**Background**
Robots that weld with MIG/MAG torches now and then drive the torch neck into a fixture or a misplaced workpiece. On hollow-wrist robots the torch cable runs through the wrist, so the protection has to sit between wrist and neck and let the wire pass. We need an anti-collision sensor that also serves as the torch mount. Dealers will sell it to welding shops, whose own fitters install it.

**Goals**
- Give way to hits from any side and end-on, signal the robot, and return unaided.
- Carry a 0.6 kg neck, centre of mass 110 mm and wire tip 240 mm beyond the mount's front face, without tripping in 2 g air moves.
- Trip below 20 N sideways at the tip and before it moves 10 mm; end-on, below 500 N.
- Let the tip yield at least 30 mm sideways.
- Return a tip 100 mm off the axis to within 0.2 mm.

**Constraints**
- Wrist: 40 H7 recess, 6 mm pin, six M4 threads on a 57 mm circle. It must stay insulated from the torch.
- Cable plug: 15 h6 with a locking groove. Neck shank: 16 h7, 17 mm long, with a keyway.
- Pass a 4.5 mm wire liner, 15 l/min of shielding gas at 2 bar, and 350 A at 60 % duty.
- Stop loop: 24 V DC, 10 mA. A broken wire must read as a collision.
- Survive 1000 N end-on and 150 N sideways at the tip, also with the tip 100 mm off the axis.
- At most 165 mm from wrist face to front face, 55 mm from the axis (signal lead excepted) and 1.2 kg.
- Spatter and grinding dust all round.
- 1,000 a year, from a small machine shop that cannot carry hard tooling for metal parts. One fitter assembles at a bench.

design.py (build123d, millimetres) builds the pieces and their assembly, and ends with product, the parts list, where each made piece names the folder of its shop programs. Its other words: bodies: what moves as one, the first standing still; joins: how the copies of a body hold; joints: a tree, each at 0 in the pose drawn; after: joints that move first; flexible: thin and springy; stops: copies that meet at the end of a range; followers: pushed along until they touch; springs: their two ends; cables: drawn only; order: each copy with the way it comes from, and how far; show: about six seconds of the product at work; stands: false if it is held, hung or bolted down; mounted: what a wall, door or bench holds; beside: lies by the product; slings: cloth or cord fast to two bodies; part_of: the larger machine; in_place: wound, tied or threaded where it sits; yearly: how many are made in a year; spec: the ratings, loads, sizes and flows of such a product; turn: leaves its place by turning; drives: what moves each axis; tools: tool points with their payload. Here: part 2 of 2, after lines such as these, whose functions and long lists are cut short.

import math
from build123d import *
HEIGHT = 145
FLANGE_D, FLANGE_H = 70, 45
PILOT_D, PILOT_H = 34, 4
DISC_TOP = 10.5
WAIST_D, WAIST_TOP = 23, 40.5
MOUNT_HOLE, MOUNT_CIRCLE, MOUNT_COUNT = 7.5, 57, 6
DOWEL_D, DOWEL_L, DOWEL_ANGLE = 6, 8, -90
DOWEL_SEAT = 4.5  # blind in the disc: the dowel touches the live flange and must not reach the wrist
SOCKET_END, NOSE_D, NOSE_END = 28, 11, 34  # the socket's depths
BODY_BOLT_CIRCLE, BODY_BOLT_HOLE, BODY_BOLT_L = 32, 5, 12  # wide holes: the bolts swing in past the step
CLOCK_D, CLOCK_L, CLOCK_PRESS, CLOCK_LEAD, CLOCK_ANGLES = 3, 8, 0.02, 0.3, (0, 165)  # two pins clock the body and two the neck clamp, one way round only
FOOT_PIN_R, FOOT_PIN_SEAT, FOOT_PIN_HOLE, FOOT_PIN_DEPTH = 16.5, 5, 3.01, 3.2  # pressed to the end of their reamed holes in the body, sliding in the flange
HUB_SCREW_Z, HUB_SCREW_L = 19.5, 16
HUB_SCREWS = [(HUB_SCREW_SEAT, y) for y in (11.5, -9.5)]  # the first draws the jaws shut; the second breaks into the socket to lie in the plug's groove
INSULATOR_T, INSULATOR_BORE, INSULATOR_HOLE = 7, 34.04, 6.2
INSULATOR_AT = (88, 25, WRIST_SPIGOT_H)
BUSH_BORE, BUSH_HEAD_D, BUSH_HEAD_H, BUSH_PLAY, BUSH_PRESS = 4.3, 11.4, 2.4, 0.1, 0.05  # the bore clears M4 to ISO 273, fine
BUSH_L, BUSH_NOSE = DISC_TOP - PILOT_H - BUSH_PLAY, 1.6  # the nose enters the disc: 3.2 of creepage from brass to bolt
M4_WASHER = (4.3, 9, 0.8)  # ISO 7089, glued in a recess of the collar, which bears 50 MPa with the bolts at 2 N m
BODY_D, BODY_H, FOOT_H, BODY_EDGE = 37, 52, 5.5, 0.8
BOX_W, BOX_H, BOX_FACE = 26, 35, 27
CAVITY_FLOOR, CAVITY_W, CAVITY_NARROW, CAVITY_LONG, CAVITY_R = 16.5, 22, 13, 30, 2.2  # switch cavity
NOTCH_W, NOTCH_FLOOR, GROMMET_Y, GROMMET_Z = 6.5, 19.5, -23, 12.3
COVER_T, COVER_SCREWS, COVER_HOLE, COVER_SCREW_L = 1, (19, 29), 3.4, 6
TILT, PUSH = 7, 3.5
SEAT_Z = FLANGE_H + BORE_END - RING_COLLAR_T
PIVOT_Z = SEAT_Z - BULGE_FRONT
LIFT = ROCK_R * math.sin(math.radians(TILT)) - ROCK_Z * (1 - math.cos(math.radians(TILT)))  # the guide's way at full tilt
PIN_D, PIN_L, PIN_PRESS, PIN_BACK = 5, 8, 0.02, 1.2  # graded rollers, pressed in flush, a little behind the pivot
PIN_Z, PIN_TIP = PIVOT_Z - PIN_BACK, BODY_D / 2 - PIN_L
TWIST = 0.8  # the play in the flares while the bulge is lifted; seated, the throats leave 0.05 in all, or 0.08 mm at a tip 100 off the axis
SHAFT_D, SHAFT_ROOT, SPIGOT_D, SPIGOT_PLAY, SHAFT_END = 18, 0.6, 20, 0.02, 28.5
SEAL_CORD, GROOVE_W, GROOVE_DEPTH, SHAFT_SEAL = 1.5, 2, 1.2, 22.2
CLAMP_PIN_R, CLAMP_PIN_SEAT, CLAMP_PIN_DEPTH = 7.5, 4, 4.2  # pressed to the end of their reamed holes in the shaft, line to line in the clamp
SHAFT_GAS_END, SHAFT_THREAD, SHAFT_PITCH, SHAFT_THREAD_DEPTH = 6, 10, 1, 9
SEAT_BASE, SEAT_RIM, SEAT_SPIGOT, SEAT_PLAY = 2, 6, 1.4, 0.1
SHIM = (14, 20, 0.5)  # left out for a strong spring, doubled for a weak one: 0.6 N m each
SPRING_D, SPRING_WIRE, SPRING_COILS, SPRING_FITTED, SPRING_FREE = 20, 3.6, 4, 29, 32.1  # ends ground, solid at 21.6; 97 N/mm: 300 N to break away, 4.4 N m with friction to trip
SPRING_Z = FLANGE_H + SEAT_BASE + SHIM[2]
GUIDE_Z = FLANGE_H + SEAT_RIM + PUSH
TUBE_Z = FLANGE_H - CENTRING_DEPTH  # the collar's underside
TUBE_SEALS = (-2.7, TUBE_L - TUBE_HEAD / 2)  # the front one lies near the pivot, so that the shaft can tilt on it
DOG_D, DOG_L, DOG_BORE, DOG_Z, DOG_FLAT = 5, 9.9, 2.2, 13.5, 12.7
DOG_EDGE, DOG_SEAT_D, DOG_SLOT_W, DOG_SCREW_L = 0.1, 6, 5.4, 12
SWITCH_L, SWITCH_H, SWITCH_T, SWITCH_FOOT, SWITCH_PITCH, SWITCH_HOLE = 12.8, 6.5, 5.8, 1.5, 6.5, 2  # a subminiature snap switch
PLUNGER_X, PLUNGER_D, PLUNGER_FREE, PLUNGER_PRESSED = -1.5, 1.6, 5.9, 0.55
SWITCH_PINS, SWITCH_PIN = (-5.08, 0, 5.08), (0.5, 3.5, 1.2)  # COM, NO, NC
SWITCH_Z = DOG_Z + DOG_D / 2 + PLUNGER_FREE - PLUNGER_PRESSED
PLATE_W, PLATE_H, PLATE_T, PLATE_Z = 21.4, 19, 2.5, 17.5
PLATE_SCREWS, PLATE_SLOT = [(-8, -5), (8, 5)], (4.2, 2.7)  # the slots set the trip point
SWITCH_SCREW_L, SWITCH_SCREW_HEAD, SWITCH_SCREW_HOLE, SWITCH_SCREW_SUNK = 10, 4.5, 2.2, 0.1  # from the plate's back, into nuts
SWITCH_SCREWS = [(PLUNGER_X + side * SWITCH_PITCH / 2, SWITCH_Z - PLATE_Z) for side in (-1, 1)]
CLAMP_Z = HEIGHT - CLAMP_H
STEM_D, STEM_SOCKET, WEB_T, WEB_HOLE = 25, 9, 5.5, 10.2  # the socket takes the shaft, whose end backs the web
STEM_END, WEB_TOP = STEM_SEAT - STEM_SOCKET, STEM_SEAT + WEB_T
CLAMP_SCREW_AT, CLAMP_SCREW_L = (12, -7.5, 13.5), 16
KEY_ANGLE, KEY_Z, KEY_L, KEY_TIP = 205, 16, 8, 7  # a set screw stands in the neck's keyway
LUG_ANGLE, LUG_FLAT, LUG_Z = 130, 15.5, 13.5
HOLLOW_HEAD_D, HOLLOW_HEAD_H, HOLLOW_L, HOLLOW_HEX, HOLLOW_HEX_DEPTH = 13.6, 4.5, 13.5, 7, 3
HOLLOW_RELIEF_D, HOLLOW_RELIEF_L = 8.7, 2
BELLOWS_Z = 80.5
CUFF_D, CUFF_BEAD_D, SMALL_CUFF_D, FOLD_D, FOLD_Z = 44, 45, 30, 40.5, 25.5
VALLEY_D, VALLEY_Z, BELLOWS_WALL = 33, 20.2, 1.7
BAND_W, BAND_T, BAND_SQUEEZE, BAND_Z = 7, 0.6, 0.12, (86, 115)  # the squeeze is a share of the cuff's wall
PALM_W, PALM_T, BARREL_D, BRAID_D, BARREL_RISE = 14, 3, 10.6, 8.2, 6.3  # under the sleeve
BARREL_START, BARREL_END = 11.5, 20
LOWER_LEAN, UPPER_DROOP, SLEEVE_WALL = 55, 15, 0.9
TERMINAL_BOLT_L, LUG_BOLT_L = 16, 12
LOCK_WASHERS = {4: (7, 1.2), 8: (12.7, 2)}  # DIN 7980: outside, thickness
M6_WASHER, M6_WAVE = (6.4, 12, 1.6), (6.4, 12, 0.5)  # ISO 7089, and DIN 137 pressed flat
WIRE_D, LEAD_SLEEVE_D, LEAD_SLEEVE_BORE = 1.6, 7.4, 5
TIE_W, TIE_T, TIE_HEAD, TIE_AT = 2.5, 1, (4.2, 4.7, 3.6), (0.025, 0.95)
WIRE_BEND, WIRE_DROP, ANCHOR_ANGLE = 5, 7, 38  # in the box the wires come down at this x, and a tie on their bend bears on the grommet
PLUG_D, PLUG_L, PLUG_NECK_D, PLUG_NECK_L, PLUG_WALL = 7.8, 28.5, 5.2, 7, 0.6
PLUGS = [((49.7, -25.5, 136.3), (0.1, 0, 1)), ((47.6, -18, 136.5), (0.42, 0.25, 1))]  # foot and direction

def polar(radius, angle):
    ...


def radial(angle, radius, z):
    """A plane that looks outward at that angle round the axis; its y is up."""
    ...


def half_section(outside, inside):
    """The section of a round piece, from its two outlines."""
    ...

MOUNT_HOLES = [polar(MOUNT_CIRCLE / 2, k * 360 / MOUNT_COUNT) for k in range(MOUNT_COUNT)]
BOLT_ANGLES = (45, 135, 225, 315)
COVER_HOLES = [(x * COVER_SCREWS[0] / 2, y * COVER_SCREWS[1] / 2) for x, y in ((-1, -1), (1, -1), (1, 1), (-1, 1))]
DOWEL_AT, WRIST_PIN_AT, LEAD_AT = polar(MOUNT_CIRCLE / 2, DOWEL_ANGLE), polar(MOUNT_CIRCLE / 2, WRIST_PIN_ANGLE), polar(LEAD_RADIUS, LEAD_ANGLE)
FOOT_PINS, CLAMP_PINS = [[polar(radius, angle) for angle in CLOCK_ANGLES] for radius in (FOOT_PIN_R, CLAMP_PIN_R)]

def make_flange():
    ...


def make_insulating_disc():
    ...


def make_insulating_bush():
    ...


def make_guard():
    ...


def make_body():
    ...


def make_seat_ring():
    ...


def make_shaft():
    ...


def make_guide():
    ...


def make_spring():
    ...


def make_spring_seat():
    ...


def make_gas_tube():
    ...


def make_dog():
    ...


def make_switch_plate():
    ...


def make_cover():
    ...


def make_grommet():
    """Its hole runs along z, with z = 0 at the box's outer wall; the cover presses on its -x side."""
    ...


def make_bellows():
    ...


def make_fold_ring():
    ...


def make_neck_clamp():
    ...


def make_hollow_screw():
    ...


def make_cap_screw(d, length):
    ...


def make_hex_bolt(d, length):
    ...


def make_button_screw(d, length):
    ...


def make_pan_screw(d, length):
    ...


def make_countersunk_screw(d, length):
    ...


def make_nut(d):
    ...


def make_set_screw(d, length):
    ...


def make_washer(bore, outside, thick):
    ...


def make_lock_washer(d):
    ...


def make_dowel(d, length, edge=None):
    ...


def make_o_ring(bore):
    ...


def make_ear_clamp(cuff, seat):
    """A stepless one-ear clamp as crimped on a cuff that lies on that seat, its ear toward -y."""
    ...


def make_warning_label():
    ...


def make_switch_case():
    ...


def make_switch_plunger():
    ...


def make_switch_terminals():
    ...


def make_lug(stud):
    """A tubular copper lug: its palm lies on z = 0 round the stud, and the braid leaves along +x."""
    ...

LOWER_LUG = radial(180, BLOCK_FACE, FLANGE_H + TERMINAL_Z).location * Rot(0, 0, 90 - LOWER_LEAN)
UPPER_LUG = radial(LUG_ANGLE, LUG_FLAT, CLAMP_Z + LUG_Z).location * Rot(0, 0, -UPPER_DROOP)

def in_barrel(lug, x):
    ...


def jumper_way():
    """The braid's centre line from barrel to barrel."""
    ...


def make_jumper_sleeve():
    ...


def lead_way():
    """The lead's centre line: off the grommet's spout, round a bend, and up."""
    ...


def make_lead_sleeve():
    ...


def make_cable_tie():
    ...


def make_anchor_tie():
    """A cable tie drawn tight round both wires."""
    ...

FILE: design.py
def make_plug_cover():
    with BuildPart() as cover:
        outside = [(PLUG_NECK_D, 0), (PLUG_NECK_D, PLUG_NECK_L), (PLUG_D, PLUG_NECK_L + 2, -1), (PLUG_D, PLUG_L, -1.5)]
        inside = [(PLUG_NECK_D - 2 * PLUG_WALL, 0), (PLUG_NECK_D - 2 * PLUG_WALL, PLUG_NECK_L + 0.4), (PLUG_D - 2 * PLUG_WALL, PLUG_NECK_L + 2.4), (PLUG_D - 2 * PLUG_WALL, PLUG_L - 1.6), (4.4, PLUG_L - 0.6), (4.4, PLUG_L)]
        revolve(half_section(outside, inside), Axis.Z)
    return cover.part


def make_plug_contact():
    with BuildPart() as contact:
        crimp = PLUG_NECK_D - 2 * PLUG_WALL
        revolve(half_section([(crimp, 1), (crimp, 12), (4.7, 13), (4.7, PLUG_L - 4)], [(WIRE_D, 1), (WIRE_D, 6), (0, 6), (0, 13), (3.9, 14), (3.9, PLUG_L - 4)]), Axis.Z)
    return contact.part


# ---- Where things stand
COVER_AT = Plane(origin=(0, -BOX_FACE, FLANGE_H + BOX_H / 2), x_dir=(1, 0, 0), z_dir=(0, -1, 0)).location
PLATE_AT = COVER_AT * Pos(0, PLATE_Z - BOX_H / 2, CAVITY_FLOOR - BOX_FACE)
SWITCH_AT = PLATE_AT * Pos(PLUNGER_X, SWITCH_Z - PLATE_Z, PLATE_T) * Rot(0, 0, 180)
DOG_AT = radial(-90, DOG_FLAT, FLANGE_H + DOG_Z).location
BOLT_SEATS = [radial(angle, BODY_BOLT_CIRCLE / 2, WAIST_TOP).location * Rot(90, 0, 0) for angle in BOLT_ANGLES]
CLOCKING_PINS = [(x, y, PIVOT_Z + SHAFT_END - CLAMP_PIN_SEAT) for x, y in CLAMP_PINS] + [(x, y, FLANGE_H + FOOT_PIN_SEAT - CLOCK_L) for x, y in FOOT_PINS]
ANCHOR_AT = Pos(WIRE_DROP + WIRE_BEND, GROMMET_Y, FLANGE_H + GROMMET_Z + WIRE_BEND) * Rot(0, 180 - ANCHOR_ANGLE, 0) * Pos(WIRE_BEND, 0, 0)
PLUG_SEATS = [Plane(origin=foot, z_dir=way).location for foot, way in PLUGS]

if __name__ == "__main__":
    lead = lead_way()
    bush, hub_screw, pin, tube_seal = make_insulating_bush(), make_cap_screw(5, HUB_SCREW_L), make_dowel(PIN_D, PIN_L, 0.3), make_o_ring(9.5)
    mount_washer, clocking_pin = make_washer(*M4_WASHER), make_dowel(CLOCK_D, CLOCK_L)
    body_bolt, body_washer, cover_screw = make_hex_bolt(4, BODY_BOLT_L), make_lock_washer(4), make_button_screw(3, COVER_SCREW_L)
    plate_screw, switch_screw, switch_nut = make_pan_screw(2.5, 6), make_countersunk_screw(2, SWITCH_SCREW_L), make_nut(2)
    tie, plug_cover, plug_contact = make_cable_tie(), make_plug_cover(), make_plug_contact()
    assembly = Compound(children=[
        Location((0, 0, 0)) * make_flange(),  # Flange-1
        *[Plane(origin=(x, y, HUB_SCREW_Z), z_dir=(-1, 0, 0)).location * hub_screw for x, y in HUB_SCREWS],  # Hub screw
        *[Location((x, y, DISC_TOP)) * bush for x, y in MOUNT_HOLES],  # Insulating bush
        *[Location((x, y, DISC_TOP + BUSH_HEAD_H)) * mount_washer for x, y in MOUNT_HOLES],  # Mounting washer
        Location((0, 0, PILOT_H)) * make_guard(),  # Guard-1
        Location((0, 0, FLANGE_H)) * make_body(),  # Body-1
        *[seat * body_washer for seat in BOLT_SEATS],  # Body lock washer
        *[seat * Pos(0, 0, LOCK_WASHERS[4][1]) * body_bolt for seat in BOLT_SEATS],  # Body bolt
        Location((0, 0, SEAT_Z)) * make_seat_ring(),  # Seat ring-1
        *[radial(angle, PIN_TIP, PIN_Z).location * pin for angle in (0, 180)],  # Positioning pin
        Location((0, 0, PIVOT_Z)) * make_shaft(),  # Shaft-1
        Location((0, 0, GUIDE_Z)) * make_guide(),  # Guide-1
        Location((0, 0, SPRING_Z)) * make_spring(),  # Spring-1
        Location((0, 0, FLANGE_H + SEAT_BASE)) * make_washer(*SHIM),  # Shim-1
        Location((0, 0, FLANGE_H)) * make_spring_seat(),  # Spring seat-1
        Location((0, 0, TUBE_Z)) * make_gas_tube(),  # Gas tube-1
        *[Location((0, 0, TUBE_Z + z)) * tube_seal for z in TUBE_SEALS],  # Tube O-ring
        DOG_AT * make_dog(),  # Dog-1
        DOG_AT * Pos(0, 0, DOG_L) * make_cap_screw(2, DOG_SCREW_L),  # Dog screw-1
        PLATE_AT * make_switch_plate(),  # Switch plate-1
        *[PLATE_AT * Pos(x, y, PLATE_T) * plate_screw for x, y in PLATE_SCREWS],  # Plate screw
        SWITCH_AT * make_switch_case(),  # Switch case-1
        SWITCH_AT * Pos(0, -PLUNGER_PRESSED, 0) * make_switch_plunger(),  # Switch plunger-1
        SWITCH_AT * make_switch_terminals(),  # Switch terminals-1
        *[PLATE_AT * Location((x, y, SWITCH_SCREW_SUNK), (180, 0, 0)) * switch_screw for x, y in SWITCH_SCREWS],  # Switch screw
        *[PLATE_AT * Pos(x, y, PLATE_T + SWITCH_T) * switch_nut for x, y in SWITCH_SCREWS],  # Switch nut
        Plane(origin=(BOX_W / 2, GROMMET_Y, FLANGE_H + GROMMET_Z), x_dir=(0, 1, 0), z_dir=(1, 0, 0)).location * make_grommet(),  # Grommet-1
        ANCHOR_AT * make_anchor_tie(),  # Anchor tie-1
        COVER_AT * make_cover(),  # Cover-1
        *[COVER_AT * Pos(x, y, COVER_T) * cover_screw for x, y in COVER_HOLES],  # Cover screw
        COVER_AT * Pos(0, 0, COVER_T) * make_warning_label(),  # Warning label-1
        Location((0, 0, BELLOWS_Z)) * make_bellows(),  # Bellows-1
        Location((0, 0, BELLOWS_Z + VALLEY_Z), 90) * make_fold_ring(),  # Fold ring-1
        Location((0, 0, BAND_Z[0])) * make_ear_clamp(CUFF_D, BODY_D),  # Large ear clamp-1
        Location((0, 0, BAND_Z[1])) * make_ear_clamp(SMALL_CUFF_D, STEM_D),  # Small ear clamp-1
        Location((0, 0, CLAMP_Z)) * make_neck_clamp(),  # Neck clamp-1
        Location((0, 0, PIVOT_Z + SHAFT_SEAL)) * make_o_ring(17.5),  # Shaft O-ring-1
        *[Location(place) * clocking_pin for place in CLOCKING_PINS],  # Clocking pin
        Location((0, 0, CLAMP_Z + WEB_TOP)) * make_hollow_screw(),  # Hollow screw-1
        Pos(0, 0, CLAMP_Z) * Plane(origin=CLAMP_SCREW_AT, x_dir=(1, 0, 0), z_dir=(0, -1, 0)).location * make_cap_screw(5, CLAMP_SCREW_L),  # Clamp screw-1
        radial(KEY_ANGLE, KEY_TIP + KEY_L, CLAMP_Z + KEY_Z).location * make_set_screw(5, KEY_L),  # Key screw-1
        LOWER_LUG * make_lug(8),  # Lower lug-1
        LOWER_LUG * Pos(0, 0, PALM_T) * make_lock_washer(8),  # Terminal lock washer-1
        LOWER_LUG * Location((0, 0, PALM_T + LOCK_WASHERS[8][1]), LOWER_LEAN) * make_hex_bolt(8, TERMINAL_BOLT_L),  # Terminal bolt-1
        UPPER_LUG * make_lug(6),  # Upper lug-1
        UPPER_LUG * Pos(0, 0, PALM_T) * make_washer(*M6_WASHER),  # Lug washer-1
        UPPER_LUG * Pos(0, 0, PALM_T + M6_WASHER[2]) * make_washer(*M6_WAVE),  # Lug lock washer-1
        UPPER_LUG * Pos(0, 0, PALM_T + M6_WASHER[2] + M6_WAVE[2]) * make_hex_bolt(6, LUG_BOLT_L),  # Lug bolt-1
        Location((0, 0, 0)) * make_jumper_sleeve(),  # Jumper sleeve-1
        Location((0, 0, 0)) * make_lead_sleeve(),  # Lead sleeve-1
        *[Plane(origin=lead @ u, x_dir=(0, 1, 0), z_dir=lead % u).location * tie for u in TIE_AT],  # Cable tie
        *[seat * plug_cover for seat in PLUG_SEATS],  # Terminal cover
        *[seat * plug_contact for seat in PLUG_SEATS],  # Terminal contact
        Location(INSULATOR_AT) * make_insulating_disc(),  # Insulating disc-1
        Location(INSULATOR_AT) * Pos(*DOWEL_AT, INSULATOR_T - DOWEL_SEAT) * make_dowel(DOWEL_D, DOWEL_L),  # Dowel-1
    ])


def copies(name, count):
    return [f"{name}-{k + 1}" for k in range(count)]


def made(name, material, finish, **more):
    return {name: {"folder": name.lower().replace(" ", "_"), "material": material, "finish": finish, **more}}


def signal_wire(pin_x, side, plug):
    """One core, from its pin of the switch through grommet and sleeve into its terminal."""
    y, out_z, way = GROMMET_Y + side * WIRE_D / 2, FLANGE_H + GROMMET_Z, lead_way()
    start = (SWITCH_AT * Pos(pin_x, -SWITCH_FOOT - SWITCH_PIN[1] + 0.7, SWITCH_T / 2)).position
    bend, drop_x = WIRE_BEND, WIRE_DROP
    points = [(start, (1, 0, -0.4))] if side > 0 else [(start, (1, -0.6, 0.2)), ((drop_x - bend, y + 0.1, start.Z + 0.3), (1, -0.2, 0))]
    points += [((drop_x, y, start.Z - bend + 0.3), (0, 0, -1)), ((drop_x, y, out_z + bend), (0, 0, -1)), ((drop_x + bend, y, out_z), (1, 0, 0))]
    points += [(way @ u + Vector(0, side * WIRE_D / 2, 0), way % u) for u in (0, 0.04, 0.11, *[k / 10 for k in range(2, 11)])]
    points += [((plug * Pos(0, 0, z)).position, plug.z_axis.direction) for z in (1, 5.5)]
    return {"d": WIRE_D, "finish": "black plastic", "through": [["frame", list(Vector(p)), list(Vector(d))] for p, d in points]}


def braid():
    """The copper braid, crimped in the barrels of both lugs."""
    bow = jumper_way()
    points = [(in_barrel(LOWER_LUG, BARREL_START + 1), bow % 0), *[(bow @ (k / 7), bow % (k / 7)) for k in range(8)], (in_barrel(UPPER_LUG, BARREL_START + 1), bow % 1)]
    return {"d": BRAID_D, "finish": "copper", "through": [["frame" if k < 5 else "shaft", list(p), list(d)] for k, (p, d) in enumerate(points)]}


def swung_bolt(number, angle):
    """A body bolt takes its washer and swings in over the flange's step."""
    return [{"group": f"bolt {number}", "steps": [{"put": [f"Body bolt-{number}"]}, {"put": [f"Body lock washer-{number}"], "from": OUT, "travel": 14}]},
            {"put": [f"@bolt {number}"], "turn": {"at": [*polar(48, angle), FLANGE_H + 1], "axis": [*polar(1, angle - 90), 0], "angle": 22}, "from": [*polar(1, angle), 0], "travel": 25}]


SWITCH = "subminiature microswitch 12.8 x 6.5 x 5.8, gold contacts, 0.1 A 30 V DC, solder terminals"
PLUG = "bullet terminal 4 mm, female, crimped, with clear cover, 10 A"
OUT, IN = [0, 0, 1], [0, 0, -1]
FRONT, BACK, LEFT = [0, -1, 0], [0, 1, 0], [-1, 0, 0]
LUG_WAY = [*polar(1, LUG_ANGLE), 0]

product = {
    "name": "Welding torch anti-collision sensor",
    "yearly": 1000,
    "part_of": "MIG/MAG torch of a hollow-wrist welding robot",
    "stands": False,
    "mounted": ["Flange-1"],
    "beside": ["Insulating disc-1", "Dowel-1"],  # supplied loose; the disc goes between wrist and flange
    "pieces": {
        **made("Flange", "brass C360", "brass"),
        **made("Guard", "rubber CR", "black rubber"),
        **made("Insulating disc", "phenolic laminate", "black plastic"),
        **made("Insulating bush", "phenolic laminate", "black plastic"),
        **made("Body", "aluminium 6061-T6", "#7d8087 anodised aluminium"),
        **made("Seat ring", "bearing steel 100Cr6", "steel"),
        **made("Shaft", "case-hardening steel 16MnCr5", "blackened steel",
               threads=[{"male": False, "d": SHAFT_THREAD, "pitch": SHAFT_PITCH, "from": [0, 0, SHAFT_END], "to": [0, 0, SHAFT_END - SHAFT_THREAD_DEPTH]}]),
        **made("Guide", "phosphor bronze", "bronze"),
        **made("Spring", "spring steel", "blackened steel"),
        **made("Spring seat", "phenolic laminate", "#6b4226 plastic"),
        **made("Gas tube", "PTFE", "white plastic"),
        **made("Dog", "acetal (POM)", "white plastic"),
        **made("Switch plate", "phenolic laminate", "#6b4226 plastic"),
        **made("Cover", "stainless steel 304", "brushed stainless steel"),
        **made("Grommet", "rubber CR", "black rubber"),
        **made("Bellows", "rubber CR", "black rubber"),
        **made("Fold ring", "stainless steel 304", "stainless steel", flexible=True),
        **made("Neck clamp", "brass C360", "brass"),
        **made("Hollow screw", "alloy steel 42CrMo4", "blackened steel",
               threads=[{"male": True, "d": SHAFT_THREAD, "pitch": SHAFT_PITCH, "from": [0, 0, -HOLLOW_RELIEF_L], "to": [0, 0, -HOLLOW_L]}]),
        "Hub screw": {"bought": f"ISO4762 M5x{HUB_SCREW_L}", "finish": "stainless steel"},
        "Clamp screw": {"bought": f"ISO4762 M5x{CLAMP_SCREW_L}", "finish": "stainless steel"},
        "Key screw": {"bought": f"ISO4026 M5x{KEY_L}", "finish": "blackened steel"},
        "Body bolt": {"bought": f"ISO4017 M4x{BODY_BOLT_L}", "finish": "stainless steel"},
        "Terminal bolt": {"bought": f"ISO4017 M8x{TERMINAL_BOLT_L}", "finish": "stainless steel"},
        "Lug bolt": {"bought": f"ISO4017 M6x{LUG_BOLT_L}", "finish": "stainless steel"},
        "Cover screw": {"bought": f"ISO7380 M3x{COVER_SCREW_L}", "finish": "stainless steel"},
        "Dog screw": {"bought": f"ISO4762 M2x{DOG_SCREW_L}"},
        "Plate screw": {"bought": "ISO7045 M2.5x6"},
        "Switch screw": {"bought": f"ISO10642 M2x{SWITCH_SCREW_L}"},
        "Switch nut": {"bought": "ISO4032 M2"},
        "Mounting washer": {"bought": "ISO7089 M4", "finish": "stainless steel"},
        "Lug washer": {"bought": "ISO7089 M6", "finish": "stainless steel"},
        "Body lock washer": {"bought": "spring lock washer M4, DIN 7980, square section, 4.1 x 7 x 1.2", "material": "zinc steel", "finish": "zinc steel", "grams": 0.19},
        "Lug lock washer": {"bought": "DIN137 M6"},
        "Terminal lock washer": {"bought": "spring lock washer M8, DIN 7980, square section, 8.1 x 12.7 x 2", "material": "zinc steel", "finish": "zinc steel", "grams": 0.99},
        "Shim": {"bought": "shim ring 14 x 20 x 0.5, steel, DIN 988", "material": "steel strip, cold rolled", "finish": "steel", "grams": 0.63},
        "Positioning pin": {"bought": "cylindrical roller 5 x 8, DIN 5402, graded to 0.002", "material": "hardened steel, 60 HRC", "finish": "ground steel", "grams": 1.23},
        "Clocking pin": {"bought": "hardened dowel pin 3 m6 x 8, steel, ISO 8734", "material": "hardened steel, 60 HRC", "finish": "ground steel", "grams": 0.44},
        "Dowel": {"bought": f"grooved pin {DOWEL_D} x {DOWEL_L}, steel", "material": "free-cutting steel", "finish": "steel", "grams": 1.7},
        "Tube O-ring": {"bought": "ORING 9.5x1.5", "material": "rubber FKM"},
        "Shaft O-ring": {"bought": "ORING 17.5x1.5", "material": "rubber FKM"},
        "Large ear clamp": {"bought": "stepless one-ear clamp 45.5 x 7 x 0.6", "material": "stainless steel 304", "finish": "stainless steel", "grams": 6.5, "flexible": True},
        "Small ear clamp": {"bought": "stepless one-ear clamp 31.6 x 7 x 0.6", "material": "stainless steel 304", "finish": "stainless steel", "grams": 5, "flexible": True},
        "Switch case": {"bought": SWITCH, "material": "pbt", "finish": "black plastic", "grams": 0.45},
        "Switch plunger": {"bought": SWITCH, "material": "pbt", "finish": "red plastic", "grams": 0.01},
        "Switch terminals": {"bought": SWITCH, "material": "brass", "finish": "silver-plated", "grams": 0.07},
        "Lower lug": {"bought": "tubular cable lug 35 mm2, short barrel, M8", "material": "copper", "finish": "copper", "grams": 9},
        "Upper lug": {"bought": "tubular cable lug 35 mm2, short barrel, M6", "material": "copper", "finish": "copper", "grams": 9},
        "Jumper sleeve": {"bought": "silicone sleeving 16 x 0.9", "material": "silicone", "finish": "#8f929b rubber", "grams": 5},
        "Lead sleeve": {"bought": "woven glass-fibre sleeving, bore 5, wall 1.2", "material": "glass-fibre cloth", "finish": "#e6e3d6 fabric", "grams": 3},
        "Cable tie": {"bought": "cable tie 2.5 x 100, nylon, 80 N", "material": "pa66", "finish": "natural white nylon", "grams": 0.3, "flexible": True},
        "Anchor tie": {"bought": "nylon tie 2.5 wide, closed round two wires", "material": "pa66", "finish": "natural white nylon", "grams": 0.1},
        "Warning label": {"bought": "self-adhesive label 24 x 21 x 0.5, anodised aluminium, 'Live when welding. Lock the welding output off while anyone is within reach'",
                          "material": "aluminium", "finish": "#e8b800 anodised aluminium", "grams": 0.7},
        "Terminal cover": {"bought": PLUG, "material": "PVC", "finish": "#ececf2 plastic", "grams": 0.5},
        "Terminal contact": {"bought": PLUG, "material": "brass", "finish": "tin", "grams": 0.8},
    },
    "bodies": {
        "frame": ["Flange-1"],
        "guide": ["Guide-1", "Dog-1", "Dog screw-1"],
        "shaft": ["Shaft-1", "Shaft O-ring-1", "Clocking pin-1", "Clocking pin-2", "Neck clamp-1", "Hollow screw-1", "Clamp screw-1", "Key screw-1", "Small ear clamp-1",
                  "Upper lug-1", "Lug washer-1", "Lug lock washer-1", "Lug bolt-1"],
        "plunger": ["Switch plunger-1"],
    },
    "joins": [
        ["Seat ring-1", "Body-1", "press"], ["Dowel-1", "Insulating disc-1", "press"],
        *[[bush, "Flange-1", "press"] for bush in copies("Insulating bush", 6)],
        *[[washer, bush, "glue"] for washer, bush in zip(copies("Mounting washer", 6), copies("Insulating bush", 6))],
        ["Guard-1", "Flange-1", "clamp"],  # the slit rubber springs shut round the hub
        *[[pin, "Body-1", "press"] for pin in copies("Positioning pin", 2)],
        *[[pin, host, "press"] for pin, host in zip(copies("Clocking pin", 4), ["Shaft-1", "Shaft-1", "Body-1", "Body-1"])],
        ["Large ear clamp-1", "Bellows-1", "crimp"], ["Small ear clamp-1", "Bellows-1", "crimp"],
        ["Lead sleeve-1", "Grommet-1", "press"],  # pushed over the spout
        ["Warning label-1", "Cover-1", "glue"],
        *[[tie, "Lead sleeve-1", "tie"] for tie in copies("Cable tie", 2)],
    ],
    # The switch opens at 0.3 of push or 1.5 degrees. A side hit on a swan neck twists as well, but tilts it three times as hard, and trips by that
    "joints": [
        {"name": "push", "type": "slide", "on": "frame", "moves": "guide", "at": [0, 0, PIVOT_Z], "axis": IN, "range": [0, PUSH]},
        {"name": "neck", "type": "ball", "on": "guide", "moves": "shaft", "at": [0, 0, PIVOT_Z], "axis": OUT,
         "range": {"tilt": [-TILT, TILT], "lean": [-TILT, TILT], "turn": [-TWIST, TWIST]}, "after": {"push": LIFT}},
        {"name": "switch", "type": "slide", "on": "frame", "moves": "plunger", "at": [0, -CAVITY_FLOOR - PLATE_T - SWITCH_T / 2, FLANGE_H + DOG_Z + DOG_D / 2], "axis": IN, "range": [0, PLUNGER_PRESSED]},
    ],
    "stops": [{"joint": "push", "at": PUSH, "between": ["Guide-1", "Spring seat-1"]}, {"joint": "push", "at": 0, "between": ["Shaft-1", "Seat ring-1"]},
              *[{"joint": f"neck.{way}", "at": angle, "between": ["Shaft-1", "Seat ring-1"]} for way in ("tilt", "lean") for angle in (-TILT, TILT)]],
    "followers": [{"joint": "switch", "between": ["Switch plunger-1", "Dog-1"], "toward": 1}],
    "springs": [{"copy": "Spring-1", "from": ["frame", [0, 0, SPRING_Z]], "to": ["guide", [0, 0, SPRING_Z + SPRING_FITTED]]}],
    "slings": [[name, "frame", "shaft"] for name in ("Bellows-1", "Jumper sleeve-1")],
    # Rails. Welding current, up to 350 A at 60 % duty and 40 V, from the power source: cable plug, flange, body, lower lug, braid, upper lug, neck clamp.
    # The braid holds the pivot under 0.1 V, too little to arc; the body's anodised bores and the phenolic spring seat keep the current out of seat ring, guide and spring.
    # All metal outside is live, as on any torch; contact faces are bare and greased.
    # Stop loop, 24 V DC and 10 mA, from the robot's shock-sensor input: terminal 1, NO, COM, terminal 2. The dog holds it closed; a hit or a broken wire opens it.
    "cables": [braid(), signal_wire(SWITCH_PINS[0], 1, PLUG_SEATS[1]), signal_wire(SWITCH_PINS[1], -1, PLUG_SEATS[0])],
    "drives": [],  # a passive unit: the impact moves it and the spring brings it back
    "tools": [{"on": "Neck clamp-1", "at": [0, 0, HEIGHT], "payload_kg": 0.6}],  # a torch neck: held level it asks 1 N m of the 4.4, and 4.1 in an air move of 2.8 g
    # Bore, guide, cup, bulge, slots and the ring's bore are greased. Thread locker goes on every screw that has no spring washer, but for the three that clamp plug and neck.
    "order": [
        {"put": ["Body-1"]},
        {"put": ["Seat ring-1"], "from": IN, "travel": 55},
        {"put": ["Positioning pin-1"], "from": [1, 0, 0], "travel": 15},
        {"put": ["Positioning pin-2"], "from": LEFT, "travel": 20},
        {"put": ["Clocking pin-3", "Clocking pin-4"], "from": IN, "travel": 10},
        {"group": "shaft", "steps": [{"put": ["Shaft-1"]}, {"put": copies("Clocking pin", 2), "from": OUT, "travel": 8}]},
        {"put": ["@shaft"], "from": IN, "travel": 75},
        {"put": ["Guide-1"], "from": IN, "travel": 45},
        {"put": ["Spring-1"], "from": IN, "travel": 40},
        {"put": ["Shim-1"], "from": IN, "travel": 10},
        {"put": ["Spring seat-1"], "from": IN, "travel": 12},
        {"group": "gas tube", "steps": [{"put": ["Gas tube-1"]}, {"put": ["Tube O-ring-1"], "from": IN, "travel": 8}, {"put": ["Tube O-ring-2"], "from": OUT, "travel": 8}]},
        {"put": ["@gas tube"], "from": IN, "travel": 50},
        # The bolts lie in the flange before it goes on. They stand out 6.3 and the slack spring 3.1, so they catch first and draw it home, crosswise, with no press
        {"group": "flange", "steps": [{"put": ["Flange-1"]}, *[step for k, angle in enumerate(BOLT_ANGLES) for step in swung_bolt(k + 1, angle)]]},
        {"put": ["@flange"], "from": IN, "travel": 15},
        {"put": ["Dog-1"], "from": FRONT, "travel": 20},
        {"put": ["Dog screw-1"], "from": FRONT, "travel": 20},
        {"group": "switch", "steps": [{"put": ["Switch plate-1"]}, {"put": ["Switch case-1", "Switch plunger-1", "Switch terminals-1"], "from": FRONT, "travel": 10},
                                      {"put": copies("Switch screw", 2), "from": BACK, "travel": 12}, {"put": copies("Switch nut", 2), "from": FRONT, "travel": 5}]},
        {"put": ["@switch"], "from": FRONT, "travel": 15},
        {"put": copies("Plate screw", 2), "from": FRONT, "travel": 18},
        {"put": ["Grommet-1"], "from": FRONT, "travel": 12},
        {"put": ["Anchor tie-1"], "from": FRONT, "travel": 12},  # tied round the lead on the bench and laid in with it
        {"put": ["Cover-1"], "from": FRONT, "travel": 10},
        {"put": copies("Cover screw", 4), "from": FRONT, "travel": 10},
        {"put": ["Warning label-1"], "from": FRONT, "travel": 10},
        {"put": ["Shaft O-ring-1"], "from": OUT, "travel": 8},
        {"group": "bellows", "steps": [{"put": ["Bellows-1"]}, {"put": ["Fold ring-1"], "in_place": "opened"},
                                       {"put": ["Large ear clamp-1"], "from": OUT, "travel": 45}, {"put": ["Small ear clamp-1"], "from": OUT, "travel": 15}]},
        {"put": ["@bellows"], "from": OUT, "travel": 40},
        {"put": ["Neck clamp-1"], "from": OUT, "travel": 20},
        {"put": ["Hollow screw-1"], "from": OUT, "travel": 42},
        {"put": ["Clamp screw-1"], "from": FRONT, "travel": 28},
        {"put": ["Key screw-1"], "from": [*polar(1, KEY_ANGLE), 0], "travel": 14},
        {"put": ["Lower lug-1"], "from": LEFT, "travel": 15},
        {"put": ["Terminal lock washer-1"], "from": LEFT, "travel": 15},
        {"put": ["Terminal bolt-1"], "from": LEFT, "travel": 25},
        {"put": ["Upper lug-1"], "from": LUG_WAY, "travel": 15},
        {"put": ["Lug washer-1"], "from": LUG_WAY, "travel": 15},
        {"put": ["Lug lock washer-1"], "from": LUG_WAY, "travel": 15},
        {"put": ["Lug bolt-1"], "from": LUG_WAY, "travel": 20},
        {"put": ["Jumper sleeve-1"], "in_place": "threaded"},
        {"put": ["Lead sleeve-1"], "in_place": "threaded"},
        {"put": copies("Cable tie", 2), "in_place": "tied"},
        {"put": ["Terminal cover-1", "Terminal contact-1"], "from": list(PLUGS[0][1]), "travel": 12},
        {"put": ["Terminal cover-2", "Terminal contact-2"], "from": list(PLUGS[1][1]), "travel": 12},
        {"put": copies("Hub screw", 2), "from": LEFT, "travel": 30},
        *[{"put": [bush], "path": [[0, 0, BUSH_L + BUSH_NOSE + 1], [x, y, 0]]} for bush, (x, y) in zip(copies("Insulating bush", 6), MOUNT_HOLES)],
        *[{"put": [washer], "path": [[0, 0, 2], [x, y, 0]]} for washer, (x, y) in zip(copies("Mounting washer", 6), MOUNT_HOLES)],
        {"put": ["Guard-1"], "in_place": "opened"},  # spread at its slit; it comes off again for the hub screws and the wrist's bolts
        {"group": "disc", "steps": [{"put": ["Insulating disc-1"]}, {"put": ["Dowel-1"], "from": OUT, "travel": 12}]},
        {"put": ["@disc"], "from": OUT, "travel": 20},
    ],
    "show": [
        *[{"move": {"push": LIFT, "neck.tilt": tilt, "neck.lean": lean}, "seconds": 0.45, "steady": True} for tilt, lean in [polar(TILT, 45 * k) for k in range(9)]],
        {"move": {"push": 0, "neck.tilt": 0, "neck.lean": 0}, "seconds": 0.5},
        {"move": {"push": PUSH}, "seconds": 0.7}, {"move": {"push": 0}, "seconds": 0.7},
    ],
    "spec": {
        "grams": 1000,
        "mates": [["Flange-1", f"PCD {MOUNT_CIRCLE}"]],
        "loads": [{"on": "Neck clamp-1", "newtons": 1000, "way": IN, "at": [0, 0, HEIGHT]},  # a crash that drives the guide onto its stop
                  {"on": "Neck clamp-1", "newtons": 150, "way": [1, 0, 0], "at": [0, 0, PIVOT_Z + 300]},  # a hard push at the wire's tip
                  {"on": "Neck clamp-1", "newtons": 150, "way": [1, 0, 0], "at": [0, 100, PIVOT_Z + 300]}],  # the same on a swan neck, which twists with 15 N m
        "volts": 24,  # the stop loop's
        "flows": [{"of": "argon", "bar": 2, "in": [0, 0, NOSE_END - 2], "out": [0, 0, CLAMP_Z + 3], "bore": 6}],
    },
}
